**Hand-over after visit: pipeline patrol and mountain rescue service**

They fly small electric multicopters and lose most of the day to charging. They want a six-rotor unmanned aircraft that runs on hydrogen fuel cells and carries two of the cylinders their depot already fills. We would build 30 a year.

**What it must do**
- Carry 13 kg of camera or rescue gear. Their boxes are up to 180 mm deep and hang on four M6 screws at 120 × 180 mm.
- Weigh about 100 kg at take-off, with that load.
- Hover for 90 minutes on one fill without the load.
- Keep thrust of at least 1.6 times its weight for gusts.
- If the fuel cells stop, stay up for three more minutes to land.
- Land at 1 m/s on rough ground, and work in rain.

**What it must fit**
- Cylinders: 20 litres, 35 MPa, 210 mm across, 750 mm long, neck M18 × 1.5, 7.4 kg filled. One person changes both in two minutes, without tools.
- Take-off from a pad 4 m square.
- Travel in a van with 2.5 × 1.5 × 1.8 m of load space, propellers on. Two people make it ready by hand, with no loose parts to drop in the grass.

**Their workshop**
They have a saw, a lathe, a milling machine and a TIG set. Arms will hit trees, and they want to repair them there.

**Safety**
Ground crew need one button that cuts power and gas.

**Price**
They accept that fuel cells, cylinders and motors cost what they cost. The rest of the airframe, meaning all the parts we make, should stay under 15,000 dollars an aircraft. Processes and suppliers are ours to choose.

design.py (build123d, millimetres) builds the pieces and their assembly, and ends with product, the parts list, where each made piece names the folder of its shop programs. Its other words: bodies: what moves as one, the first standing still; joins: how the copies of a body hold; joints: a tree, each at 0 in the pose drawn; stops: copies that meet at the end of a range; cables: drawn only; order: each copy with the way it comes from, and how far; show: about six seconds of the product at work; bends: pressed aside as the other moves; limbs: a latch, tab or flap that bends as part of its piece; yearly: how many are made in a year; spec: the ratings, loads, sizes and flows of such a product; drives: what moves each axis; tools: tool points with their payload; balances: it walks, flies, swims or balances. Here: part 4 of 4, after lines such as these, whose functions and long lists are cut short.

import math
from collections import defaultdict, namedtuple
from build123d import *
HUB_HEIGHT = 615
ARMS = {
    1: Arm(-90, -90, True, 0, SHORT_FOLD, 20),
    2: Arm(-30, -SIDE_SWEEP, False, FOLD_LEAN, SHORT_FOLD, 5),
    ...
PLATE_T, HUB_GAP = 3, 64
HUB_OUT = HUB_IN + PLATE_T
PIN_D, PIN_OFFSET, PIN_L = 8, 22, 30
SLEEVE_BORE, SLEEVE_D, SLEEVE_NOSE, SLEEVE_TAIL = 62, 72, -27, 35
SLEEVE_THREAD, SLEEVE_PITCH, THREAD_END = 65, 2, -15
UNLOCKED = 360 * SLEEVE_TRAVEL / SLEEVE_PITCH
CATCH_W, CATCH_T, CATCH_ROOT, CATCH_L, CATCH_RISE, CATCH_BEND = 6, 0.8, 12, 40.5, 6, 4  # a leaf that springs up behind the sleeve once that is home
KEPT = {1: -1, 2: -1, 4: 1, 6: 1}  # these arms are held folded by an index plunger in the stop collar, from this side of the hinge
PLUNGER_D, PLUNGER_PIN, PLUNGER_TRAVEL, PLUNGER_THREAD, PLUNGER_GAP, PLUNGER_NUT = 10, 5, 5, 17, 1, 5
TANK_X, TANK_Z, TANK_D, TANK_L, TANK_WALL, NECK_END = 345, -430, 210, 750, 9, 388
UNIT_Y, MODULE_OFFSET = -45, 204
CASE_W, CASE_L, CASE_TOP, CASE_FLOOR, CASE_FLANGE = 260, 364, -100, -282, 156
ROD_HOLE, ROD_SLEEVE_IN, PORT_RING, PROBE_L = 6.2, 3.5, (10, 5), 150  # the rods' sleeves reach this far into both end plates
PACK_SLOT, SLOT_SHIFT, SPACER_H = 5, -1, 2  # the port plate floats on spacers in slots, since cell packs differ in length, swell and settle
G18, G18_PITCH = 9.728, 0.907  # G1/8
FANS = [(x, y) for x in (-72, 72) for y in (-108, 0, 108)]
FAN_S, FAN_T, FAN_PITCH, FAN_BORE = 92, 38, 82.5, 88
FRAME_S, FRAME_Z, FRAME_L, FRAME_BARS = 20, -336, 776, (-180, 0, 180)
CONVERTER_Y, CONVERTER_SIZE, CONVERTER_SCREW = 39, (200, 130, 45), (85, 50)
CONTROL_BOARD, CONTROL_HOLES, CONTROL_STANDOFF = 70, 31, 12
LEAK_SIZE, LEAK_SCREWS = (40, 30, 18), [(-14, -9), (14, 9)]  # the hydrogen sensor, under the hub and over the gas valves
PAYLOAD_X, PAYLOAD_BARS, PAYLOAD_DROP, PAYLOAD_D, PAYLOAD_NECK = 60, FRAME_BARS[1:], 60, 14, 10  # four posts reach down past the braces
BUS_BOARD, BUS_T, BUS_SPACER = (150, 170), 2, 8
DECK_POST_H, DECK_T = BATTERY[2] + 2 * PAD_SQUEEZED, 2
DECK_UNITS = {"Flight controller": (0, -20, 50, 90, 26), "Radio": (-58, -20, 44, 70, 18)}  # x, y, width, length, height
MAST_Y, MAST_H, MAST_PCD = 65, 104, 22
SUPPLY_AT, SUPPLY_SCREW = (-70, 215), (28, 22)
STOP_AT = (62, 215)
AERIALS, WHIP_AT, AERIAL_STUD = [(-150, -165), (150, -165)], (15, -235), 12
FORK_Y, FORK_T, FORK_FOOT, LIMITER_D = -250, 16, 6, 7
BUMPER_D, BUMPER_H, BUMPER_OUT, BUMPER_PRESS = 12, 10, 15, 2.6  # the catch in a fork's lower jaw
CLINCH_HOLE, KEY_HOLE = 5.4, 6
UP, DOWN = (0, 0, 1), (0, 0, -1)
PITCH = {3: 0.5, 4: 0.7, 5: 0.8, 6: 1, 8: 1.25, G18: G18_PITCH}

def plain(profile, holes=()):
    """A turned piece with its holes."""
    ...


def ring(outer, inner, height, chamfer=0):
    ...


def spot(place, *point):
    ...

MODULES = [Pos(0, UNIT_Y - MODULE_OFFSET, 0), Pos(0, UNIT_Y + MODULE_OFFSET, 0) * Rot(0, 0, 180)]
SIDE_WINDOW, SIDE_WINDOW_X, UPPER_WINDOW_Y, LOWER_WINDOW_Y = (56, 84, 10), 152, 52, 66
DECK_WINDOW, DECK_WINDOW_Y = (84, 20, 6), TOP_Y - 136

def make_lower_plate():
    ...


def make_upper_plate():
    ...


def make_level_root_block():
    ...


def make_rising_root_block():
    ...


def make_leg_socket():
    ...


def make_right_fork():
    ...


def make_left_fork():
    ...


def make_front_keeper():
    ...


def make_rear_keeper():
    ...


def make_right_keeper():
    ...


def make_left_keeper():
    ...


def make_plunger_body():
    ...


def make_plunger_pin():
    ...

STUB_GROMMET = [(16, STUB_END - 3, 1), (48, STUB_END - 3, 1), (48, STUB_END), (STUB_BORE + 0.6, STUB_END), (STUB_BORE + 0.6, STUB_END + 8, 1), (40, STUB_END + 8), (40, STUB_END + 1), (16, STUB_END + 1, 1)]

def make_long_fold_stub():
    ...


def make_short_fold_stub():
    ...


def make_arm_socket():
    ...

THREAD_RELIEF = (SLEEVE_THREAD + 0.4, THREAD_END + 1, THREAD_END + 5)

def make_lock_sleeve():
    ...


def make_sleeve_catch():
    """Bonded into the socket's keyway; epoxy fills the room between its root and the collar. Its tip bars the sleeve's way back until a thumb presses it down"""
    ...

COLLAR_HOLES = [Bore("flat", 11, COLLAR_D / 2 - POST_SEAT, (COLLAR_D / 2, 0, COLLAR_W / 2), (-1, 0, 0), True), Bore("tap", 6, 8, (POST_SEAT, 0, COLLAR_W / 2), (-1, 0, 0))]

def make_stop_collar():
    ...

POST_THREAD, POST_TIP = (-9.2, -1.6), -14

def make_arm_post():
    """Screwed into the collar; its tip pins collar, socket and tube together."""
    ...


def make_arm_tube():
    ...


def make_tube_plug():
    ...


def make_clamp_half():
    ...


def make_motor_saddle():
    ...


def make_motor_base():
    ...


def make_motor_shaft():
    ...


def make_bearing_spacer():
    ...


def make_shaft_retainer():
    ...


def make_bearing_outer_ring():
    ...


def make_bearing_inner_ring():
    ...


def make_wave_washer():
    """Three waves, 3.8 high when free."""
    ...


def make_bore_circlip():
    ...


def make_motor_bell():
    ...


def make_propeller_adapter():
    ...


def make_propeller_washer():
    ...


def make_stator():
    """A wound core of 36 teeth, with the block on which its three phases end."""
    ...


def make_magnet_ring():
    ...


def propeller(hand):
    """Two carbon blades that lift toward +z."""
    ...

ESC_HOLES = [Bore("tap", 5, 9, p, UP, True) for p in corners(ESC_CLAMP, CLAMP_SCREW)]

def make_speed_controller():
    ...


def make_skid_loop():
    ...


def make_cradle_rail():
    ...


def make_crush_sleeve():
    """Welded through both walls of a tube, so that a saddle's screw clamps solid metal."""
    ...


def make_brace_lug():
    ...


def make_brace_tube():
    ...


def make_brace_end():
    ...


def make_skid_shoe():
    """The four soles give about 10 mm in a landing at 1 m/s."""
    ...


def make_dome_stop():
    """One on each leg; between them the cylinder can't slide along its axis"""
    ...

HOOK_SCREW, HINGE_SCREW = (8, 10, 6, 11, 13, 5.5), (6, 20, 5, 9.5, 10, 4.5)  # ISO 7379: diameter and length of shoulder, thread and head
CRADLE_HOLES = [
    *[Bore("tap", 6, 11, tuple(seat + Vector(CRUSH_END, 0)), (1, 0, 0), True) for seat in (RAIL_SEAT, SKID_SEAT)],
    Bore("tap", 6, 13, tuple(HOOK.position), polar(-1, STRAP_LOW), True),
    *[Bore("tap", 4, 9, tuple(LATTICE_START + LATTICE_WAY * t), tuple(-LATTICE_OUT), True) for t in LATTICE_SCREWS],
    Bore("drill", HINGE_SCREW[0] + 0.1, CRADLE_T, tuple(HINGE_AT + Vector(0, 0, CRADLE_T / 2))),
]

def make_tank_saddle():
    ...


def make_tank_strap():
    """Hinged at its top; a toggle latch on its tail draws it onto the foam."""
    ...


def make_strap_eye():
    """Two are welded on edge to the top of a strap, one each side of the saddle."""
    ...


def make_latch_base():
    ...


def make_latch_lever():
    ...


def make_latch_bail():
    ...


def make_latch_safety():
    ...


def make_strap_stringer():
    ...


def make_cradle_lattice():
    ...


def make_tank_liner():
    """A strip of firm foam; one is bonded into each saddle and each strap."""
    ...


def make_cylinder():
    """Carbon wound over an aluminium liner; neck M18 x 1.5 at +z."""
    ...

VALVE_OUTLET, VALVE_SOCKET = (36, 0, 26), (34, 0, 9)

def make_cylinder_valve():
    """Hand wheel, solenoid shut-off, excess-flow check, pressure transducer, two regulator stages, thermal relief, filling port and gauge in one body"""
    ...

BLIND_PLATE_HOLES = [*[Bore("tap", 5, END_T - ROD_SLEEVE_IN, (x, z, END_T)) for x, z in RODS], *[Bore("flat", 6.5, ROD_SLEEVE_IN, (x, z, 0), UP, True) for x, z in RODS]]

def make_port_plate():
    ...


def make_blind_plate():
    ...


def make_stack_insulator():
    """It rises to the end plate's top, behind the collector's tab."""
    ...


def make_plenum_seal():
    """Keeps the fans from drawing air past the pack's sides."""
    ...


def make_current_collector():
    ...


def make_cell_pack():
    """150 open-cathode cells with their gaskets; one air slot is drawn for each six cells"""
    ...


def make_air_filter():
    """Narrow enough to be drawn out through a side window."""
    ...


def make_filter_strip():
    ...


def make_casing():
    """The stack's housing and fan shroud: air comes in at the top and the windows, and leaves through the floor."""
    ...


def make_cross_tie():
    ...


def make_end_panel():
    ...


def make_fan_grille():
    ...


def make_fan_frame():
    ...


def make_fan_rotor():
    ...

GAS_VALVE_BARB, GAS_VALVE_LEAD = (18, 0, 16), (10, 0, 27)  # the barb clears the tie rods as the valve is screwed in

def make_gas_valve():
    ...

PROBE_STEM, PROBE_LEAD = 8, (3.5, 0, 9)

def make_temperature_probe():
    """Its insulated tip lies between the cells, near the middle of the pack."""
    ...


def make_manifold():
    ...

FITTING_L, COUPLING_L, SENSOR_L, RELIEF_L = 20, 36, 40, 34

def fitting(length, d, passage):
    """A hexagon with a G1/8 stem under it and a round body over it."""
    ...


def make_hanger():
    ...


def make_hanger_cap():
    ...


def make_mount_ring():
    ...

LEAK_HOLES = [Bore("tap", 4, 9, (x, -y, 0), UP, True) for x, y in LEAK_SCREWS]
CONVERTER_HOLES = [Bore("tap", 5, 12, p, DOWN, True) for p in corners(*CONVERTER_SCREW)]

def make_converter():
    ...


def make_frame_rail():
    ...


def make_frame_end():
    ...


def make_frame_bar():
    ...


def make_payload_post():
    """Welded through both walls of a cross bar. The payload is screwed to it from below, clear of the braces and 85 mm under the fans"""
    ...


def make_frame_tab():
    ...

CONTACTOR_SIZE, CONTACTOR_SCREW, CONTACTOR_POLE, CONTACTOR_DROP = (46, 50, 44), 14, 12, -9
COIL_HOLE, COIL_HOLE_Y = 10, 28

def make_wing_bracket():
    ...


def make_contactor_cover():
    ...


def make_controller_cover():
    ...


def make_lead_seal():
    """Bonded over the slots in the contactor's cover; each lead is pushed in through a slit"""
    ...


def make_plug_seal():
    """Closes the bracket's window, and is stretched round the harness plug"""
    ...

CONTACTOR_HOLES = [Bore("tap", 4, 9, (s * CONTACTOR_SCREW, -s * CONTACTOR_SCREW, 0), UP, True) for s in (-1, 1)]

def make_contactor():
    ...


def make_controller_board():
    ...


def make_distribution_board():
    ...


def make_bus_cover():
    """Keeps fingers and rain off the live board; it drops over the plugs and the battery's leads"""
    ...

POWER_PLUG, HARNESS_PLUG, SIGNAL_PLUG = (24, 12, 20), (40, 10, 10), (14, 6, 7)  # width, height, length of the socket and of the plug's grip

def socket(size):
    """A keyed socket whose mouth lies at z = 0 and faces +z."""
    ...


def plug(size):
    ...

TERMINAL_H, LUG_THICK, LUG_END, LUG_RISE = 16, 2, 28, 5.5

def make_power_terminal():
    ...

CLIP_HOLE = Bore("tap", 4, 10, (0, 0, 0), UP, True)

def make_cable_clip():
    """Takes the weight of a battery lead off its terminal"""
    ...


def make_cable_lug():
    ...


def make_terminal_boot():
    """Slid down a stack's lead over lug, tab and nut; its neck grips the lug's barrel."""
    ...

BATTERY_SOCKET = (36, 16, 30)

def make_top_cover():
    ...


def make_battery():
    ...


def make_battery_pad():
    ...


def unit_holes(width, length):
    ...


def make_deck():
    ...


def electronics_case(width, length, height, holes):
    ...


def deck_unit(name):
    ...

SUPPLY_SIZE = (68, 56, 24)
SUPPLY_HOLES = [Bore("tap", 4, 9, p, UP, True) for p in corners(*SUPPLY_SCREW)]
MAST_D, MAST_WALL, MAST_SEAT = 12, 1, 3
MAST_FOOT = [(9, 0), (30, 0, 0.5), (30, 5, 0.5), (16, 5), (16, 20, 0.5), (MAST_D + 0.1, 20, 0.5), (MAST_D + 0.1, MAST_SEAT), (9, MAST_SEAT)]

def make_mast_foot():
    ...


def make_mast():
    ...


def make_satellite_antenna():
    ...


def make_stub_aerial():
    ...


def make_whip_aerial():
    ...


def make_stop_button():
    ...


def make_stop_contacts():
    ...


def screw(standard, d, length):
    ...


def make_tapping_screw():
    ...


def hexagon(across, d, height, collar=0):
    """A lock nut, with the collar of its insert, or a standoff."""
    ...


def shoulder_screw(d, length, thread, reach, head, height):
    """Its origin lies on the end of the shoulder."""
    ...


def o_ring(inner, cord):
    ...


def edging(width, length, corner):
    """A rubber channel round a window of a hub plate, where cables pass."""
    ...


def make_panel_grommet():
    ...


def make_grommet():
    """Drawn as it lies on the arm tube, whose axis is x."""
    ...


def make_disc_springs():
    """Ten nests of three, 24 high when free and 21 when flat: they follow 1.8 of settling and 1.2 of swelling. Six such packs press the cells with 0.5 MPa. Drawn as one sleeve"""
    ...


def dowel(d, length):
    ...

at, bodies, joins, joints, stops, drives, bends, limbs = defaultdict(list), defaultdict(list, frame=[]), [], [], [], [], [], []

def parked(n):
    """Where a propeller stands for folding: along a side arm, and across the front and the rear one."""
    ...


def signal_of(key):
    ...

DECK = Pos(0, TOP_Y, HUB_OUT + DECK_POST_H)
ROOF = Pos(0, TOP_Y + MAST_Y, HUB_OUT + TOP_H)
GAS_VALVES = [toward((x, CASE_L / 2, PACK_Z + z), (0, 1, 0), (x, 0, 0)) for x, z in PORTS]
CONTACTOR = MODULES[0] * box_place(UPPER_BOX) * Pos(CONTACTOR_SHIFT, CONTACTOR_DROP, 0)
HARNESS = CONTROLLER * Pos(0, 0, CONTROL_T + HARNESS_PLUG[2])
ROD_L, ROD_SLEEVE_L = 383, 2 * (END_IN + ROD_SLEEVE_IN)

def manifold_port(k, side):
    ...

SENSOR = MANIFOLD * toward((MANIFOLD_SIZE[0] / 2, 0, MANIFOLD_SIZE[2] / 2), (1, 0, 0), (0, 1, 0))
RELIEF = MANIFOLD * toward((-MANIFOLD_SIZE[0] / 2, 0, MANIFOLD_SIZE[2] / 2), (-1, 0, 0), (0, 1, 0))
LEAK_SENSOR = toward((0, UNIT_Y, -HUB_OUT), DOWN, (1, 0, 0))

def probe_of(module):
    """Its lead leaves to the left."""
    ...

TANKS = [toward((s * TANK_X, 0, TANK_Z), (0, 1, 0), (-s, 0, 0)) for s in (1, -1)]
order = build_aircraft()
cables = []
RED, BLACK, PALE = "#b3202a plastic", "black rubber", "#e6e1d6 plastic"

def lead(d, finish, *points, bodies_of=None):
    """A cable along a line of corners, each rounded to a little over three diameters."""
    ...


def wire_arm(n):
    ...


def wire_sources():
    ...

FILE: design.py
def wire_harness():
    """From the controller board along the left side of the power unit."""
    pins = iter(spot(HARNESS, 17.5 - 5 * k, y, HARNESS_PLUG[2]) for y in (2.5, -2.5) for k in range(8))

    def branch(d, *points, run=30):
        pin = next(pins)
        lead(d, BLACK, pin, pin + Vector(0, run, 0), *points)

    def valve(k, j):
        return spot(MODULES[k] * GAS_VALVES[j], *GAS_VALVE_LEAD)

    sensor, can = spot(SENSOR, 0, 0, SENSOR_L), spot(signal_of("fuel cell"), 0, 0, SIGNAL_PLUG[2])
    branch(3.5, (-176, -200, -190), (-176, 245, -70), (172, 245, -70), (172, 245, sensor.Z), (sensor.X, 245, sensor.Z), sensor)
    branch(4.5, (-170, -200, -198), (-170, 72, -110), (-170, 72, 18), (-135, 205, 18), (SUPPLY_AT[0] - SUPPLY_SIZE[0] / 2, 205, 18))
    branch(3.5, (-164, -200, -204), (-164, 88, -120), (-164, 88, 24), (5, 150, 24), (15, STOP_AT[1], 14), (STOP_AT[0] - 15, STOP_AT[1], 14))
    through = COIL_HOLE_Y - CONTACTOR_DROP
    branch(3, *[spot(CONTACTOR, 0, *p) for p in ((through, -28), (through, 13), (CONTACTOR_SIZE[1] / 2, 13))], run=18)
    branch(3.5, (-160, -200, -210), (-162, can.Y, -125), (-162, can.Y, 24), (can.X, can.Y, 24), can)
    for k, j, x, y in ((1, 0, -146, -120), (0, 1, -152, -120)):
        end = valve(k, j)
        branch(3, (x, y, end.Z - 12), (x, end.Y, end.Z), end)
    for k, j, y in ((0, 0, -36), (1, 1, -56)):
        end = valve(k, j)
        branch(3, (-170 + 5 * k, -200, -250), (-170 + 5 * k, y, -290), (146 - 6 * k, y, -290), (146 - 6 * k, end.Y, end.Z), end)
    for k, module in enumerate(MODULES):
        end = spot(probe_of(module), *PROBE_LEAD)
        branch(2.5, (-156 - 4 * k, -200, end.Z), (-156 - 4 * k, end.Y, end.Z), end)
    leak = spot(LEAK_SENSOR, -LEAK_SIZE[0] / 2, 0, LEAK_SIZE[2] / 2)
    branch(3, (-166, -200, -180), (-166, leak.Y, leak.Z - 12), (-120, leak.Y, leak.Z), leak)
    right, left = (spot(tank * Pos(0, 0, NECK_END), *VALVE_SOCKET) for tank in TANKS)
    branch(4, (-186, -200, -256), (-190, 366, -256), (190, 366, -256), (right.X - 28, right.Y, right.Z), right)
    branch(4, (-194, -200, -264), (-198, 380, -264), (left.X + 28, left.Y, left.Z), left)
    z, side, gap = CASE_FLOOR - FAN_T / 2, FANS[-1][0] + FAN_S / 2, FANS[-1][0] - FAN_S / 2
    for k, module in enumerate(MODULES):
        rows = sorted({round(spot(module, 0, y, 0).Y) for _, y in FANS})
        branch(3, *[(-150, -200, -270)] * k, (-150, rows[0] + 18, z), (-side, rows[0] + 18, z), run=37)
        feed = spot(module, 0, 18, 0).Y
        slack = [] if k else [(-240, -300, -100), (-294, -305, -218), (-255, -295, -280)]  # the front one bows out beside the leg
        lead(5, RED, (-CONVERTER_SIZE[0] / 2, feed, -56), (-182, feed, -56), *slack, (-182, feed, z), (-side, feed, z))
        lead(4, BLACK, (-gap, rows[1], z), (gap, rows[1], z))
        for s in (-1, 1):
            for a, b in zip(rows, rows[1:]):
                lead(3, BLACK, (s * side, a + 32, z), (s * (side + 11), a + 32, z), (s * (side + 11), b - 32, z), (s * side, b - 32, z))


def wire_deck():
    """Up through the window in front of the battery."""
    y, z = DECK_WINDOW_Y, DECK.position.Z + DECK_T + 10
    faces = {name: spot(DECK, u, v - length / 2, DECK_T + 10) for name, (u, v, _, length, _) in DECK_UNITS.items()}
    can, five = spot(signal_of("flight"), 0, 0, SIGNAL_PLUG[2]), Vector(SUPPLY_AT[0] - 15, SUPPLY_AT[1] - SUPPLY_SIZE[1] / 2, 24)
    lead(3.5, BLACK, can, (can.X, can.Y, 23), (12, y, 21), (12, y, z), faces["Flight controller"] + Vector(12, 0, 0))
    lead(3.5, BLACK, five, five - Vector(0, 25, 6), (0, y, 16), (0, y, z), faces["Flight controller"])
    for k, foot in enumerate((AERIALS[0], WHIP_AT, AERIALS[1])):
        end = faces["Radio"] + Vector(10 * k - 10, 0, 0)
        lead(2.5, BLACK, (*foot, HUB_OUT - AERIAL_STUD), (*foot, 12), (10 * k - 33, y, 24), (10 * k - 33, y, z), (end.X, end.Y - 20, z), end)
    computer, radio = DECK_UNITS["Flight controller"], DECK_UNITS["Radio"]
    lead(3, BLACK, spot(DECK, radio[0] + radio[2] / 2, radio[1], DECK_T + 9), spot(DECK, -computer[2] / 2, radio[1], DECK_T + 9))
    lead(4, BLACK, spot(ROOF, 0, 0, MAST_H), (0, ROOF.position.Y, z), spot(DECK, 0, computer[1] + computer[3] / 2, DECK_T + 10))


def lay_hoses():
    right, left = (spot(tank * Pos(0, 0, NECK_END), *VALVE_OUTLET) for tank in TANKS)
    inlets, outlets = [spot(manifold_port(k, -1), 0, 0, COUPLING_L) for k in (0, 1)], [spot(manifold_port(k, 1), 0, 0, FITTING_L) for k in (0, 1)]
    front, rear = (spot(m * GAS_VALVES[0], *GAS_VALVE_BARB) for m in MODULES)
    lead(8, PALE, right, right - Vector(35, 0, 0), (205, right.Y, -315), (150, 260, -305), inlets[1] - Vector(0, 0, 42), inlets[1])
    lead(8, BLACK, left, left + Vector(35, 0, 0), (-205, left.Y - 10, -290), (185, 385, -275), (185, 200, -295), inlets[0] - Vector(0, 0, 34), inlets[0])
    lead(8, PALE, outlets[0], outlets[0] + Vector(0, 0, 42), (172, 40, -135), (172, front.Y, front.Z), front)
    lead(8, PALE, outlets[1], outlets[1] + Vector(0, 0, 58), (178, 90, -119), (176, rear.Y, -140), (-185, rear.Y, -140), (-185, rear.Y, rear.Z), rear)
    vent = spot(RELIEF, 0, 0, RELIEF_L)
    lead(8, PALE, vent, vent - Vector(0, 30, 0), (158, vent.Y - 30, FRAME_Z - 16))
    for module in MODULES:  # purged gas is led down into the fans' exhaust, away from the intakes
        barb = spot(GAS_VALVES[1], *GAS_VALVE_BARB)
        lead(8, PALE, *[spot(module, *p) for p in (barb, (-155, barb.Y, barb.Z), (-155, barb.Y, FRAME_Z - 16))])


for number in ARMS:
    wire_arm(number)
wire_sources()
wire_harness()
wire_deck()
lay_hoses()


def copies(name, piece):
    return [place * piece for place in at[name]]


if __name__ == "__main__":
    assembly = Compound(children=[
        *copies("Lower plate", make_lower_plate()),  # Lower plate
        *copies("Upper plate", make_upper_plate()),  # Upper plate
        *copies("Level root block", make_level_root_block()),  # Level root block
        *copies("Rising root block", make_rising_root_block()),  # Rising root block
        *copies("Leg socket", make_leg_socket()),  # Leg socket
        *copies("Right fork", make_right_fork()),  # Right fork
        *copies("Left fork", make_left_fork()),  # Left fork
        *copies("Front keeper", make_front_keeper()),  # Front keeper
        *copies("Rear keeper", make_rear_keeper()),  # Rear keeper
        *copies("Right keeper", make_right_keeper()),  # Right keeper
        *copies("Left keeper", make_left_keeper()),  # Left keeper
        *copies("Long fold stub", make_long_fold_stub()),  # Long fold stub
        *copies("Short fold stub", make_short_fold_stub()),  # Short fold stub
        *copies("Arm socket", make_arm_socket()),  # Arm socket
        *copies("Lock sleeve", make_lock_sleeve()),  # Lock sleeve
        *copies("Sleeve catch", make_sleeve_catch()),  # Sleeve catch
        *copies("Stop collar", make_stop_collar()),  # Stop collar
        *copies("Arm post", make_arm_post()),  # Arm post
        *copies("Arm tube", make_arm_tube()),  # Arm tube
        *copies("Tube plug", make_tube_plug()),  # Tube plug
        *copies("Clamp half", make_clamp_half()),  # Clamp half
        *copies("Motor saddle", make_motor_saddle()),  # Motor saddle
        *copies("Motor base", make_motor_base()),  # Motor base
        *copies("Motor shaft", make_motor_shaft()),  # Motor shaft
        *copies("Bearing spacer", make_bearing_spacer()),  # Bearing spacer
        *copies("Shaft retainer", make_shaft_retainer()),  # Shaft retainer
        *copies("Motor bell", make_motor_bell()),  # Motor bell
        *copies("Propeller adapter", make_propeller_adapter()),  # Propeller adapter
        *copies("Propeller washer", make_propeller_washer()),  # Propeller washer
        *copies("Skid loop", make_skid_loop()),  # Skid loop
        *copies("Cradle rail", make_cradle_rail()),  # Cradle rail
        *copies("Crush sleeve", make_crush_sleeve()),  # Crush sleeve
        *copies("Brace lug", make_brace_lug()),  # Brace lug
        *copies("Brace tube", make_brace_tube()),  # Brace tube
        *copies("Brace end", make_brace_end()),  # Brace end
        *copies("Skid shoe", make_skid_shoe()),  # Skid shoe
        *copies("Dome stop", make_dome_stop()),  # Dome stop
        *copies("Tank saddle", make_tank_saddle()),  # Tank saddle
        *copies("Cradle lattice", make_cradle_lattice()),  # Cradle lattice
        *copies("Tank strap", make_tank_strap()),  # Tank strap
        *copies("Strap eye", make_strap_eye()),  # Strap eye
        *copies("Strap stringer", make_strap_stringer()),  # Strap stringer
        *copies("Tank liner", make_tank_liner()),  # Tank liner
        *copies("Plenum seal", make_plenum_seal()),  # Plenum seal
        *copies("Port plate", make_port_plate()),  # Port plate
        *copies("Blind plate", make_blind_plate()),  # Blind plate
        *copies("Stack insulator", make_stack_insulator()),  # Stack insulator
        *copies("Current collector", make_current_collector()),  # Current collector
        *copies("Filter strip", make_filter_strip()),  # Filter strip
        *copies("Casing", make_casing()),  # Casing
        *copies("Cross tie", make_cross_tie()),  # Cross tie
        *copies("End panel", make_end_panel()),  # End panel
        *copies("Fan grille", make_fan_grille()),  # Fan grille
        *copies("Manifold", make_manifold()),  # Manifold
        *copies("Hanger", make_hanger()),  # Hanger
        *copies("Hanger cap", make_hanger_cap()),  # Hanger cap
        *copies("Mount ring", make_mount_ring()),  # Mount ring
        *copies("Frame rail", make_frame_rail()),  # Frame rail
        *copies("Frame end", make_frame_end()),  # Frame end
        *copies("Frame bar", make_frame_bar()),  # Frame bar
        *copies("Frame tab", make_frame_tab()),  # Frame tab
        *copies("Payload post", make_payload_post()),  # Payload post
        *copies("Wing bracket", make_wing_bracket()),  # Wing bracket
        *copies("Contactor cover", make_contactor_cover()),  # Contactor cover
        *copies("Controller cover", make_controller_cover()),  # Controller cover
        *copies("Lead seal", make_lead_seal()),  # Lead seal
        *copies("Plug seal", make_plug_seal()),  # Plug seal
        *copies("Controller board", make_controller_board()),  # Controller board
        *copies("Distribution board", make_distribution_board()),  # Distribution board
        *copies("Bus cover", make_bus_cover()),  # Bus cover
        *copies("Top cover", make_top_cover()),  # Top cover
        *copies("Battery pad", make_battery_pad()),  # Battery pad
        *copies("Deck", make_deck()),  # Deck
        *copies("Mast foot", make_mast_foot()),  # Mast foot
        *copies("Mast", make_mast()),  # Mast
        *copies("Stator", make_stator()),  # Stator
        *copies("Magnet ring", make_magnet_ring()),  # Magnet ring
        *copies("Bearing outer ring", make_bearing_outer_ring()),  # Bearing outer ring
        *copies("Bearing inner ring", make_bearing_inner_ring()),  # Bearing inner ring
        *copies("Wave washer", make_wave_washer()),  # Wave washer
        *copies("Bore circlip", make_bore_circlip()),  # Bore circlip
        *copies("Speed controller", make_speed_controller()),  # Speed controller
        *copies("Anticlockwise propeller", propeller(1)),  # Anticlockwise propeller
        *copies("Clockwise propeller", propeller(-1)),  # Clockwise propeller
        *copies("Hinge pin", dowel(PIN_D, PIN_L)),  # Hinge pin
        *copies("Saddle dowel", dowel(6, 14)),  # Saddle dowel
        *copies("Hinge bush", plain(ring(10, PIN_D + 0.04, 15))),  # Hinge bush
        *copies("Plunger body", make_plunger_body()),  # Plunger body
        *copies("Plunger pin", make_plunger_pin()),  # Plunger pin
        *copies("Plunger nut", hexagon(16, PLUNGER_D, PLUNGER_NUT)),  # Plunger nut
        *copies("Sleeve O ring", o_ring(57, 2.5)),  # Sleeve O ring
        *copies("Port O ring", o_ring(*PORT_RING)),  # Port O ring
        *copies("Rod sleeve", plain(ring(6, 4.96, ROD_SLEEVE_L))),  # Rod sleeve
        *copies("Terminal boot", make_terminal_boot()),  # Terminal boot
        *copies("Panel grommet", make_panel_grommet()),  # Panel grommet
        *copies("Side edging", edging(*SIDE_WINDOW)),  # Side edging
        *copies("Deck edging", edging(*DECK_WINDOW)),  # Deck edging
        *copies("Fork bumper", dowel(BUMPER_D, BUMPER_H)),  # Fork bumper
        *copies("Compression limiter", plain(ring(LIMITER_D, 5.3, FORK_FOOT))),  # Compression limiter
        *copies("Temperature probe", make_temperature_probe()),  # Temperature probe
        *copies("Stub grommet", plain(STUB_GROMMET)),  # Stub grommet
        *copies("Mast grommet", plain(ring(MAST_FOOT[0][0] + 0.2, 4.6, MAST_SEAT))),  # Mast grommet
        *copies("Cable clip", make_cable_clip()),  # Cable clip
        *copies("Arm grommet", make_grommet()),  # Arm grommet
        *copies("Cylinder", make_cylinder()),  # Cylinder
        *copies("Cylinder valve", make_cylinder_valve()),  # Cylinder valve
        *copies("Latch base", make_latch_base()),  # Latch base
        *copies("Latch lever", make_latch_lever()),  # Latch lever
        *copies("Latch bail", make_latch_bail()),  # Latch bail
        *copies("Latch safety", make_latch_safety()),  # Latch safety
        *copies("Hook screw", shoulder_screw(*HOOK_SCREW)),  # Hook screw
        *copies("Hinge screw", shoulder_screw(*HINGE_SCREW)),  # Hinge screw
        *copies("Cell pack", make_cell_pack()),  # Cell pack
        *copies("Air filter", make_air_filter()),  # Air filter
        *copies("Tie rod", plain([(0, -ROD_L), (5, -ROD_L, 0.6), (5, 0), (0, 0)])),  # Tie rod
        *copies("Disc springs", make_disc_springs()),  # Disc springs
        *copies("Washer M5", plain(ring(10, 5.3, 1))),  # Washer M5
        *copies("Slot spacer", plain(ring(LIMITER_D, 5.3, SPACER_H))),  # Slot spacer
        *copies("Fan frame", make_fan_frame()),  # Fan frame
        *copies("Fan rotor", make_fan_rotor()),  # Fan rotor
        *copies("Gas valve", make_gas_valve()),  # Gas valve
        *copies("Hose fitting", fitting(FITTING_L, 14, 5)),  # Hose fitting
        *copies("Check coupling", fitting(COUPLING_L, 16, 4)),  # Check coupling
        *copies("Pressure sensor", fitting(SENSOR_L, 16, 0)),  # Pressure sensor
        *copies("Relief valve", fitting(RELIEF_L, 15, 4)),  # Relief valve
        *copies("Leak sensor", electronics_case(*LEAK_SIZE, LEAK_HOLES)),  # Leak sensor
        *copies("Converter", make_converter()),  # Converter
        *copies("Battery", make_battery()),  # Battery
        *copies("Battery plug", plug(BATTERY_SOCKET)),  # Battery plug
        *copies("Contactor", make_contactor()),  # Contactor
        *copies("Low voltage supply", electronics_case(*SUPPLY_SIZE, SUPPLY_HOLES)),  # Low voltage supply
        *copies("Flight controller", deck_unit("Flight controller")),  # Flight controller
        *copies("Radio", deck_unit("Radio")),  # Radio
        *copies("Satellite antenna", make_satellite_antenna()),  # Satellite antenna
        *copies("Stub aerial", make_stub_aerial()),  # Stub aerial
        *copies("Whip aerial", make_whip_aerial()),  # Whip aerial
        *copies("Stop button", make_stop_button()),  # Stop button
        *copies("Stop contacts", make_stop_contacts()),  # Stop contacts
        *copies("Power socket", socket(POWER_PLUG)),  # Power socket
        *copies("Power plug", plug(POWER_PLUG)),  # Power plug
        *copies("Signal socket", socket(SIGNAL_PLUG)),  # Signal socket
        *copies("Signal plug", plug(SIGNAL_PLUG)),  # Signal plug
        *copies("Harness socket", socket(HARNESS_PLUG)),  # Harness socket
        *copies("Harness plug", plug(HARNESS_PLUG)),  # Harness plug
        *copies("Power terminal", make_power_terminal()),  # Power terminal
        *copies("Cable lug", make_cable_lug()),  # Cable lug
        *copies("Hub standoff", hexagon(10, 5, HUB_GAP)),  # Hub standoff
        *copies("Deck standoff", hexagon(8, 4, DECK_POST_H)),  # Deck standoff
        *copies("Bus standoff", hexagon(7, 4, BUS_SPACER)),  # Bus standoff
        *copies("Board standoff", plain(ring(4.2, 3, CONTROL_STANDOFF))),  # Board standoff
        *copies("Clinch nut", plain([(4, -0.9), (CLINCH_HOLE, -0.9), (CLINCH_HOLE, 0), (7.9, 0), (7.9, 2), (4, 2)])),  # Clinch nut
        *copies("Lock nut M4", hexagon(7, 4, 3.2, 1.8)),  # Lock nut M4
        *copies("Lock nut M5", hexagon(8, 5, 4.7, 1.5)),  # Lock nut M5
        *copies("Lock nut M6", hexagon(10, 6, 5.2, 1.8)),  # Lock nut M6
        *copies("Tapping screw", make_tapping_screw()),  # Tapping screw
        *copies("Button screw M3x6", screw("ISO7380", 3, 6)),  # Button screw M3x6
        *copies("Button screw M3x8", screw("ISO7380", 3, 8)),  # Button screw M3x8
        *copies("Button screw M4x8", screw("ISO7380", 4, 8)),  # Button screw M4x8
        *copies("Button screw M4x10", screw("ISO7380", 4, 10)),  # Button screw M4x10
        *copies("Button screw M4x12", screw("ISO7380", 4, 12)),  # Button screw M4x12
        *copies("Button screw M4x20", screw("ISO7380", 4, 20)),  # Button screw M4x20
        *copies("Button screw M4x45", screw("ISO7380", 4, 45)),  # Button screw M4x45
        *copies("Button screw M5x12", screw("ISO7380", 5, 12)),  # Button screw M5x12
        *copies("Button screw M5x16", screw("ISO7380", 5, 16)),  # Button screw M5x16
        *copies("Button screw M6x12", screw("ISO7380", 6, 12)),  # Button screw M6x12
        *copies("Button screw M8x16", screw("ISO7380", 8, 16)),  # Button screw M8x16
        *copies("Cap screw M4x25", screw("ISO4762", 4, 25)),  # Cap screw M4x25
        *copies("Cap screw M5x14", screw("ISO4762", 5, 14)),  # Cap screw M5x14
        *copies("Cap screw M5x25", screw("ISO4762", 5, 25)),  # Cap screw M5x25
        *copies("Cap screw M5x35", screw("ISO4762", 5, 35)),  # Cap screw M5x35
        *copies("Cap screw M5x40", screw("ISO4762", 5, 40)),  # Cap screw M5x40
        *copies("Cap screw M5x65", screw("ISO4762", 5, 65)),  # Cap screw M5x65
        *copies("Cap screw M6x12", screw("ISO4762", 6, 12)),  # Cap screw M6x12
        *copies("Cap screw M6x16", screw("ISO4762", 6, 16)),  # Cap screw M6x16
        *copies("Cap screw M6x25", screw("ISO4762", 6, 25)),  # Cap screw M6x25
        *copies("Cap screw M6x35", screw("ISO4762", 6, 35)),  # Cap screw M6x35
        *copies("Cap screw M6x45", screw("ISO4762", 6, 45)),  # Cap screw M6x45
    ])


def made(folder, material, finish, **words):
    return {"folder": folder, "material": material, "finish": finish, **words}


def bought(name, finish, grams, **words):
    return {"bought": name, "finish": finish, "grams": grams, **words}


def thread(d, low, high, male, pitch=None):
    return {"male": male, "d": d, "pitch": pitch or PITCH[d], "from": [0, 0, low], "to": [0, 0, high]}


def taps(holes):
    return [{"male": False, "d": h.d, "pitch": PITCH[h.d], "from": h.at, "to": Vector(h.at) + Vector(h.along) * h.depth} for h in holes if h.kind == "tap"]


ANODISED, GEAR_PAINT, CARBON, DYED, WHITE, BRIGHT = "#1b1c1f anodised", "#17181a paint", "#24272c plastic", "black plastic", "#e9ebec paint", "aluminium"
MOTOR_KIT = "frameless outrunner motor 110 x 26, 36 slots, 42 poles, 40 rpm/V, 100 V, 6 kW peak"
FAN = "axial fan 92 x 92 x 38, 48 V 58 W, 2.6 m3/min at 470 Pa, with speed input and alarm"  # six carry off a stack's 7 kW of heat with a rise of 24 K
TOGGLE = "toggle latch 75 x 25, wire bail, spring safety catch, zinc steel, 750 N"
PLUNGER = "index plunger M10x1, pin 5, travel 5, with rest position"
STOP = "emergency stop button 22 mm, 40 mm head, twist release"
SPUN = {f"rotor {n}": 1440 + parked(n) for n in ARMS}
FULL_THRUST = 330  # newtons a rotor, at 17 N m and 2850 rpm: 1.8 times the weight as drawn with payload, which hovers at 9.3 N m and 2100 rpm

product = {
    "name": "Hydrogen hexacopter",
    "yearly": 30,
    "pieces": {
        "Lower plate": made("lower_plate", "aluminium 7075-T6", ANODISED),
        "Upper plate": made("upper_plate", "aluminium 7075-T6", ANODISED),
        "Level root block": made("level_root_block", "aluminium 6061-T6", ANODISED),
        "Rising root block": made("rising_root_block", "aluminium 6061-T6", ANODISED),
        "Leg socket": made("leg_socket", "aluminium 6061-T6", ANODISED),
        "Right fork": made("right_fork", "PA12", DYED),
        "Left fork": made("left_fork", "PA12", DYED),
        "Front keeper": made("front_keeper", "PA12", DYED),
        "Rear keeper": made("rear_keeper", "PA12", DYED),
        "Right keeper": made("right_keeper", "PA12", DYED),
        "Left keeper": made("left_keeper", "PA12", DYED),
        "Long fold stub": made("long_fold_stub", "aluminium 7075-T6", ANODISED, threads=[thread(SLEEVE_THREAD, SLEEVE_NOSE, THREAD_END, True, SLEEVE_PITCH)]),
        "Short fold stub": made("short_fold_stub", "aluminium 7075-T6", ANODISED, threads=[thread(SLEEVE_THREAD, SLEEVE_NOSE, THREAD_END, True, SLEEVE_PITCH)]),
        "Arm socket": made("arm_socket", "aluminium 7075-T6", ANODISED),
        "Lock sleeve": made("lock_sleeve", "aluminium 7075-T6", ANODISED, threads=[thread(SLEEVE_THREAD, SLEEVE_NOSE, THREAD_RELIEF[1], False, SLEEVE_PITCH)]),
        "Sleeve catch": made("sleeve_catch", "spring steel", "zinc steel"),
        "Stop collar": made("stop_collar", "aluminium 6061-T6", ANODISED, threads=taps(COLLAR_HOLES)),
        "Arm post": made("arm_post", "aluminium 7075-T6", ANODISED, threads=[thread(6, *POST_THREAD, True)]),
        "Arm tube": made("arm_tube", "aluminium 7075-T6", ANODISED),
        "Tube plug": made("tube_plug", "PA12", DYED),
        "Clamp half": made("clamp_half", "aluminium 6061-T6", ANODISED),
        "Motor saddle": made("motor_saddle", "aluminium 6061-T6", ANODISED),
        "Motor base": made("motor_base", "aluminium 6061-T6", ANODISED),
        "Motor shaft": made("motor_shaft", "alloy steel 42CrMo4", "nickel"),
        "Bearing spacer": made("bearing_spacer", "stainless steel 303", "stainless steel"),
        "Shaft retainer": made("shaft_retainer", "stainless steel 303", "stainless steel"),
        "Motor bell": made("motor_bell", "aluminium 6061-T6", ANODISED),
        "Propeller adapter": made("propeller_adapter", "aluminium 7075-T6", ANODISED),
        "Propeller washer": made("propeller_washer", "aluminium 7075-T6", ANODISED),
        "Skid loop": made("skid_loop", "aluminium 6061-T6", GEAR_PAINT),
        "Cradle rail": made("cradle_rail", "aluminium 6061-T6", GEAR_PAINT),
        "Crush sleeve": made("crush_sleeve", "aluminium 6061-T6", GEAR_PAINT),
        "Brace lug": made("brace_lug", "aluminium 6061-T6", GEAR_PAINT),
        "Brace tube": made("brace_tube", "aluminium 6061-T6", ANODISED),
        "Brace end": made("brace_end", "aluminium 6061-T6", ANODISED),
        "Skid shoe": made("skid_shoe", "rubber NR", "black rubber"),
        "Dome stop": made("dome_stop", "rubber NR", "black rubber"),
        "Tank saddle": made("tank_saddle", "aluminium 6061-T6", ANODISED, threads=taps(CRADLE_HOLES)),
        "Cradle lattice": made("cradle_lattice", "aluminium 6061-T6", BRIGHT),
        "Tank strap": made("tank_strap", "aluminium 5052-H32", BRIGHT),
        "Strap eye": made("strap_eye", "aluminium 5052-H32", BRIGHT),
        "Strap stringer": made("strap_stringer", "aluminium 5052-H32", BRIGHT),
        "Tank liner": made("tank_liner", "foam", "black foam"),
        "Plenum seal": made("plenum_seal", "foam", "black foam"),
        "Port plate": made("port_plate", "aluminium 6061-T6", BRIGHT),
        "Blind plate": made("blind_plate", "aluminium 6061-T6", BRIGHT, threads=taps(BLIND_PLATE_HOLES)),
        "Stack insulator": made("stack_insulator", "PET", "white plastic"),
        "Current collector": made("current_collector", "copper", "gold"),
        "Filter strip": made("filter_strip", "aluminium 5052-H32", ANODISED),
        "Casing": made("casing", "aluminium 5052-H32", WHITE),
        "Cross tie": made("cross_tie", "aluminium 6061-T6", ANODISED),
        "End panel": made("end_panel", "aluminium 5052-H32", WHITE),
        "Fan grille": made("fan_grille", "aluminium 5052-H32", ANODISED),
        "Manifold": made("manifold", "aluminium 6061-T6", ANODISED),
        "Hanger": made("hanger", "aluminium 6061-T6", ANODISED),
        "Hanger cap": made("hanger_cap", "aluminium 6061-T6", ANODISED),
        "Mount ring": made("mount_ring", "rubber NR", "black rubber"),
        "Frame rail": made("frame_rail", "aluminium 6063-T6", BRIGHT),
        "Frame end": made("frame_end", "aluminium 6063-T6", BRIGHT),
        "Frame bar": made("frame_bar", "aluminium 6063-T6", BRIGHT),
        "Frame tab": made("frame_tab", "aluminium 5052-H32", BRIGHT),
        "Payload post": made("payload_post", "aluminium 6061-T6", BRIGHT),
        "Wing bracket": made("wing_bracket", "aluminium 5052-H32", WHITE),
        "Contactor cover": made("contactor_cover", "PA12", WHITE),
        "Controller cover": made("controller_cover", "PA12", WHITE),
        "Lead seal": made("lead_seal", "rubber EPDM", "black rubber"),
        "Plug seal": made("plug_seal", "foam", "black foam"),
        "Controller board": made("controller_board", "FR4", "green plastic"),
        "Distribution board": made("distribution_board", "FR4", "green plastic"),
        "Bus cover": made("bus_cover", "PA12", DYED),
        "Top cover": made("top_cover", "PA12", "#d5d8de paint"),
        "Battery pad": made("battery_pad", "foam", "black foam"),
        "Deck": made("deck", "aluminium 6061-T6", ANODISED),
        "Mast foot": made("mast_foot", "aluminium 6061-T6", BRIGHT),
        "Mast": made("mast", "aluminium 6061-T6", BRIGHT),
        "Stator": bought(MOTOR_KIT, "copper", 950),
        "Magnet ring": bought(MOTOR_KIT, "#1c1d20 paint", 480),
        "Bearing outer ring": {"bought": "BEARING 6003"},
        "Bearing inner ring": {"bought": "BEARING 6003"},
        "Wave washer": bought("wave spring washer for a 35 mm bearing, 34.6 x 29 x 0.4, 60 N", "bright steel", 0.9, material="spring steel", flexible=True),
        "Bore circlip": bought("bore circlip DIN 472 35 x 1.5, groove 37 x 1.6", "blackened steel", 3.3, material="spring steel", flexible=True),
        "Speed controller": bought("potted speed controller for 24S, 150 V transistors, 100 A, CAN, with flying leads", ANODISED, 330, threads=taps(ESC_HOLES)),

        "Anticlockwise propeller": bought("carbon propeller 47 x 16, anticlockwise", CARBON, 340),
        "Clockwise propeller": bought("carbon propeller 47 x 16, clockwise", CARBON, 340),
        "Hinge pin": {"bought": "ISO2338 8x30"},
        "Saddle dowel": {"bought": "ISO2338 6x14"},
        "Hinge bush": bought("wrapped composite bush 8 x 10 x 15", "bronze", 3),
        "Plunger body": bought(PLUNGER, "zinc steel", 10, material="zinc steel", threads=[thread(PLUNGER_D, -PLUNGER_THREAD, -1, True, 1)]),
        "Plunger pin": bought(PLUNGER, "black plastic", 10, material="steel"),
        "Plunger nut": bought("thin nut ISO 8675 M10 x 1", "zinc steel", 5.5, material="steel", threads=[thread(PLUNGER_D, 0, PLUNGER_NUT, False, 1)]),
        "Sleeve O ring": {"bought": "ORING 57x2.5", "material": "rubber NBR"},
        "Port O ring": {"bought": "ORING 10x5", "material": "rubber EPDM"},
        "Rod sleeve": bought("PTFE heat-shrink sleeve 6 x 5 x 339", "white plastic", 6, material="PTFE"),
        "Terminal boot": bought("insulating boot for an M6 cable lug", "black rubber", 6, material="rubber EPDM"),
        "Panel grommet": bought("rubber grommet for a 10 mm hole, 10 x 7, 1.5 mm panel", "black rubber", 0.7, material="rubber", flexible=True),
        "Side edging": bought("rubber edge grommet for 3 mm plate, 263 long", "black rubber", 3, material="rubber EPDM"),
        "Deck edging": bought("rubber edge grommet for 3 mm plate, 198 long", "black rubber", 2, material="rubber EPDM"),
        "Fork bumper": bought("rubber bumper 12 x 10, 60 Shore A", "black rubber", 1.4, material="rubber EPDM"),
        "Compression limiter": bought("compression limiter M5, 7 x 6", "stainless steel", 0.8),
        "Temperature probe": bought("temperature probe 3 x 150 in an insulating sheath, NTC 10k, M5 stem", "stainless steel", 10, threads=[thread(5, -PROBE_STEM, 0, True)]),
        "Stub grommet": bought("rubber cable bush for a 44 mm bore", "black rubber", 9, material="rubber EPDM"),
        "Mast grommet": bought("rubber cable bush for a 9 mm bore", "black rubber", 0.2, material="rubber EPDM"),
        "Cable clip": bought("nylon standoff clip for a 9 mm cable, with M4 insert", "black plastic", 3, threads=taps([CLIP_HOLE])),
        "Arm grommet": bought("rubber grommet for a 20 mm hole in a thin tube", "black rubber", 1, material="rubber EPDM"),
        "Cylinder": bought("hydrogen cylinder 20 litres, 35 MPa, carbon wound, filled", "#23252c paint", 7400, threads=[thread(18, NECK_END - 22, NECK_END, False, 1.5)]),
        "Cylinder valve": bought("35 MPa cylinder valve with hand wheel, 24 V solenoid closed at rest, excess-flow check, pressure transducer, two-stage regulator, thermal relief and filling port", BRIGHT, 480, threads=[thread(18, -18, 0, True, 1.5)]),
        "Latch base": bought(TOGGLE, "zinc steel", 9.1, material="zinc steel"),
        "Latch lever": bought(TOGGLE, "zinc steel", 11.5, material="zinc steel"),
        "Latch bail": bought(TOGGLE, "zinc steel", 5.2, material="zinc steel"),
        "Latch safety": bought(TOGGLE, "stainless steel", 0.4, material="spring steel", flexible=True),
        "Hook screw": bought("shoulder screw 8 x 10, M6, ISO 7379, 12.9", "blackened steel", 11, material="alloy steel 12.9", threads=[thread(6, -HOOK_SCREW[3], 0, True)]),
        "Hinge screw": bought("shoulder screw 6 x 20, M5, ISO 7379, 12.9", "blackened steel", 8.2, material="alloy steel 12.9", threads=[thread(5, -HINGE_SCREW[3], 0, True)]),
        "Cell pack": bought("open-cathode fuel cell pack, 150 cells, 8 kW, with insulating side covers", "#2b2b2d paint", 7300),
        "Air filter": bought("pleated air filter panel 257 x 108", "#18181a plastic", 30),
        "Tie rod": {"bought": "ROD M5x383"},
        "Disc springs": bought("pack of 30 disc springs DIN 2093 A, 12.5 x 6.2 x 0.7, 1600 N as fitted", "blackened steel", 15),
        "Washer M5": {"bought": "ISO7089 M5"},
        "Slot spacer": bought("spacer M5, 7 x 2", "stainless steel", 0.3),
        "Fan frame": bought(FAN, "black plastic", 160),
        "Fan rotor": bought(FAN, "dark grey plastic", 90),
        "Gas valve": bought("2/2 solenoid valve for hydrogen, G1/8 with sealing ring, 24 V DC 3.5 W, closed at rest", "stainless steel", 55, threads=[thread(G18, -8, 0, True)]),
        "Hose fitting": bought("push-in fitting G1/8 with sealing ring, for 8 mm hose", "stainless steel", 14, threads=[thread(G18, -7, 0, True)]),
        "Check coupling": bought("self-sealing coupling with check valve, G1/8 with sealing ring, for 8 mm hose", "stainless steel", 38, threads=[thread(G18, -7, 0, True)]),
        "Pressure sensor": bought("pressure sensor 0 to 2.5 bar, G1/8 with sealing ring, 5 V", "stainless steel", 45, threads=[thread(G18, -7, 0, True)]),
        "Relief valve": bought("relief valve for hydrogen, set to 1.5 bar, G1/8 with sealing ring, for an 8 mm vent hose", "stainless steel", 35, threads=[thread(G18, -7, 0, True)]),
        "Leak sensor": bought("hydrogen sensor 0 to 4%, 5 V, with a sintered filter", "black plastic", 30, threads=taps(LEAK_HOLES)),
        "Converter": bought("buck-boost converter 80 to 150 V in, 24S out, 8 kW, with fuse, current limit, soft start and a 48 V 8 A side output, CAN", ANODISED, 2150, threads=taps(CONVERTER_HOLES)),
        "Battery": bought("lithium battery 24S 12 Ah 30 C with protection, thermistor, 350 A fuse, a 4 A fused side output and a separately fused converter to 24 V 1 A", "#30343a plastic", 6340),
        "Battery plug": bought("keyed, latching anti-spark battery plug, 2 poles of 400 A peak and 4 of 10 A", "black plastic", 40),
        "Contactor": bought("sealed, latching DC contactor 400 A 150 V, with a closing and an opening coil of 24 V, each cutting itself off after its stroke", "black plastic", 260, threads=taps(CONTACTOR_HOLES)),
        "Low voltage supply": bought("DC-DC supply with two inputs of 60 to 160 V and separate outputs: 24 V 5 A and two of 5.3 V 5 A", BRIGHT, 170, threads=taps(SUPPLY_HOLES)),
        "Flight controller": bought("flight controller with damped, doubled inertial units and barometer, two inputs of 5 V", "#d9731f plastic", 110, threads=taps(unit_holes(*DECK_UNITS["Flight controller"][2:4]))),
        "Radio": bought("control and telemetry radio, 5 V", ANODISED, 70, threads=taps(unit_holes(*DECK_UNITS["Radio"][2:4]))),
        "Satellite antenna": bought("satellite receiver with compass, CAN, for a 12 mm mast", "black plastic", 55),
        "Stub aerial": bought("stub aerial 900 MHz with panel stud", "black plastic", 16, threads=[thread(6, -AERIAL_STUD, 0, True)]),
        "Whip aerial": bought("gooseneck aerial 433 MHz with panel stud", "black plastic", 22, threads=[thread(6, -AERIAL_STUD, 0, True)]),
        "Stop button": bought(STOP, "#c0281e plastic", 28, threads=[thread(22, -16, 0, True, 1.5)]),
        "Stop contacts": bought("contact block 1 NC and 1 NO with ring nut, for a 22 mm stop button", "black plastic", 24, threads=[thread(22, -15, 0, False, 1.5)]),
        "Power socket": bought("keyed board socket, 2 poles of 90 A (150 A peak) and 4 signal pins", "black plastic", 12),
        "Power plug": bought("keyed, latching cable plug with snap-in contacts, 2 poles of 90 A (150 A peak) and 4 signal pins", "black plastic", 14),
        "Signal socket": bought("keyed board socket, 4 pins", "white plastic", 1),
        "Signal plug": bought("keyed, latching cable plug, 4 pins", "white plastic", 1),
        "Harness socket": bought("keyed board socket, 24 pins of 8.5 A", "black plastic", 5),
        "Harness plug": bought("keyed, latching cable plug, 24 pins of 8.5 A", "black plastic", 6),
        "Power terminal": bought("board power terminal M6, 250 A (400 A peak)", "tin", 22, material="brass", threads=[thread(6, TERMINAL_H - 12, TERMINAL_H, False)]),
        "Cable lug": bought("tubular cable lug M6", "tin", 10, material="copper"),
        "Hub standoff": bought("aluminium hexagon standoff M5 x 64", ANODISED, 12, threads=[thread(5, 0, HUB_GAP, False)]),
        "Deck standoff": bought("aluminium hexagon standoff M4 x 100", ANODISED, 12, threads=[thread(4, 0, DECK_POST_H, False)]),
        "Bus standoff": bought("brass spacer nut M4 x 8, threaded right through", "brass", 2.2, material="brass", threads=[thread(4, 0, BUS_SPACER, False)]),
        "Board standoff": {"bought": "STANDOFF M3x12"},
        "Clinch nut": {"bought": "CLINCH M4"},
        "Lock nut M4": {"bought": "ISO10511 M4"},
        "Lock nut M5": {"bought": "ISO7040 M5"},
        "Lock nut M6": {"bought": "ISO7040 M6"},
        "Tapping screw": {"bought": "TAPPING 2.9x9.5"},
        "Button screw M3x6": {"bought": "ISO7380 M3x6", "finish": "blackened steel"},
        "Button screw M3x8": {"bought": "ISO7380 M3x8", "finish": "blackened steel"},
        "Button screw M4x8": {"bought": "ISO7380 M4x8", "finish": "blackened steel"},
        "Button screw M4x10": {"bought": "ISO7380 M4x10", "finish": "blackened steel"},
        "Button screw M4x12": {"bought": "ISO7380 M4x12", "finish": "blackened steel"},
        "Button screw M4x20": {"bought": "ISO7380 M4x20", "finish": "blackened steel"},
        "Button screw M4x45": {"bought": "ISO7380 M4x45", "finish": "blackened steel"},
        "Button screw M5x12": {"bought": "ISO7380 M5x12", "finish": "blackened steel"},
        "Button screw M5x16": {"bought": "ISO7380 M5x16", "finish": "blackened steel"},
        "Button screw M6x12": {"bought": "ISO7380 M6x12", "finish": "blackened steel"},
        "Button screw M8x16": {"bought": "ISO7380 M8x16", "finish": "blackened steel"},
        "Cap screw M4x25": {"bought": "ISO4762 M4x25", "finish": "blackened steel"},
        "Cap screw M5x14": {"bought": "ISO4762 M5x14", "finish": "blackened steel"},
        "Cap screw M5x25": {"bought": "ISO4762 M5x25", "finish": "blackened steel"},
        "Cap screw M5x35": {"bought": "ISO4762 M5x35", "finish": "blackened steel"},
        "Cap screw M5x40": {"bought": "ISO4762 M5x40", "finish": "blackened steel"},
        "Cap screw M5x65": {"bought": "ISO4762 M5x65", "finish": "blackened steel"},
        "Cap screw M6x12": {"bought": "ISO4762 M6x12", "finish": "blackened steel"},
        "Cap screw M6x16": {"bought": "ISO4762 M6x16", "finish": "blackened steel"},
        "Cap screw M6x25": {"bought": "ISO4762 M6x25", "finish": "blackened steel"},
        "Cap screw M6x35": {"bought": "ISO4762 M6x35", "finish": "blackened steel"},
        "Cap screw M6x45": {"bought": "ISO4762 M6x45", "finish": "blackened steel"},
    },
    "bodies": bodies,
    "joins": joins,
    "joints": joints,
    "stops": stops,
    "drives": drives,
    "bends": bends,
    "limbs": limbs,
    "tools": [{"on": "Payload post-1", "at": [0, UNIT_Y + sum(PAYLOAD_BARS) / 2, HUB_HEIGHT + FRAME_Z - FRAME_S / 2 - PAYLOAD_DROP], "payload_kg": 13}],
    "balances": True,
    "cables": cables,
    "order": order,
    "show": [
        {"move": SPUN, "seconds": 3, "steady": True},
        {"move": {**{f"catch {n}": CATCH_RISE for n in ARMS}, **{f"plunger {n}": PLUNGER_TRAVEL for n in KEPT}}, "seconds": 0.2},
        {"move": {f"lock {n}": UNLOCKED for n in ARMS}, "seconds": 0.8},
        {"move": {f"fold {n}": arm.fold for n, arm in ARMS.items() if not arm.clock % 180}, "seconds": 1},
        {"move": {f"fold {n}": arm.fold for n, arm in ARMS.items() if arm.clock % 180}, "seconds": 1.5},
        {"move": {f"plunger {n}": 0 for n in KEPT}, "seconds": 0.3},
    ],
    "spec": {
        "grams": 87000,
        "volts": 89,
        "watts": 16000,
        "loads": [{"on": f"Motor saddle-{n}", "newtons": FULL_THRUST, "way": UP} for n in (1, 2, 3)],
    },
}
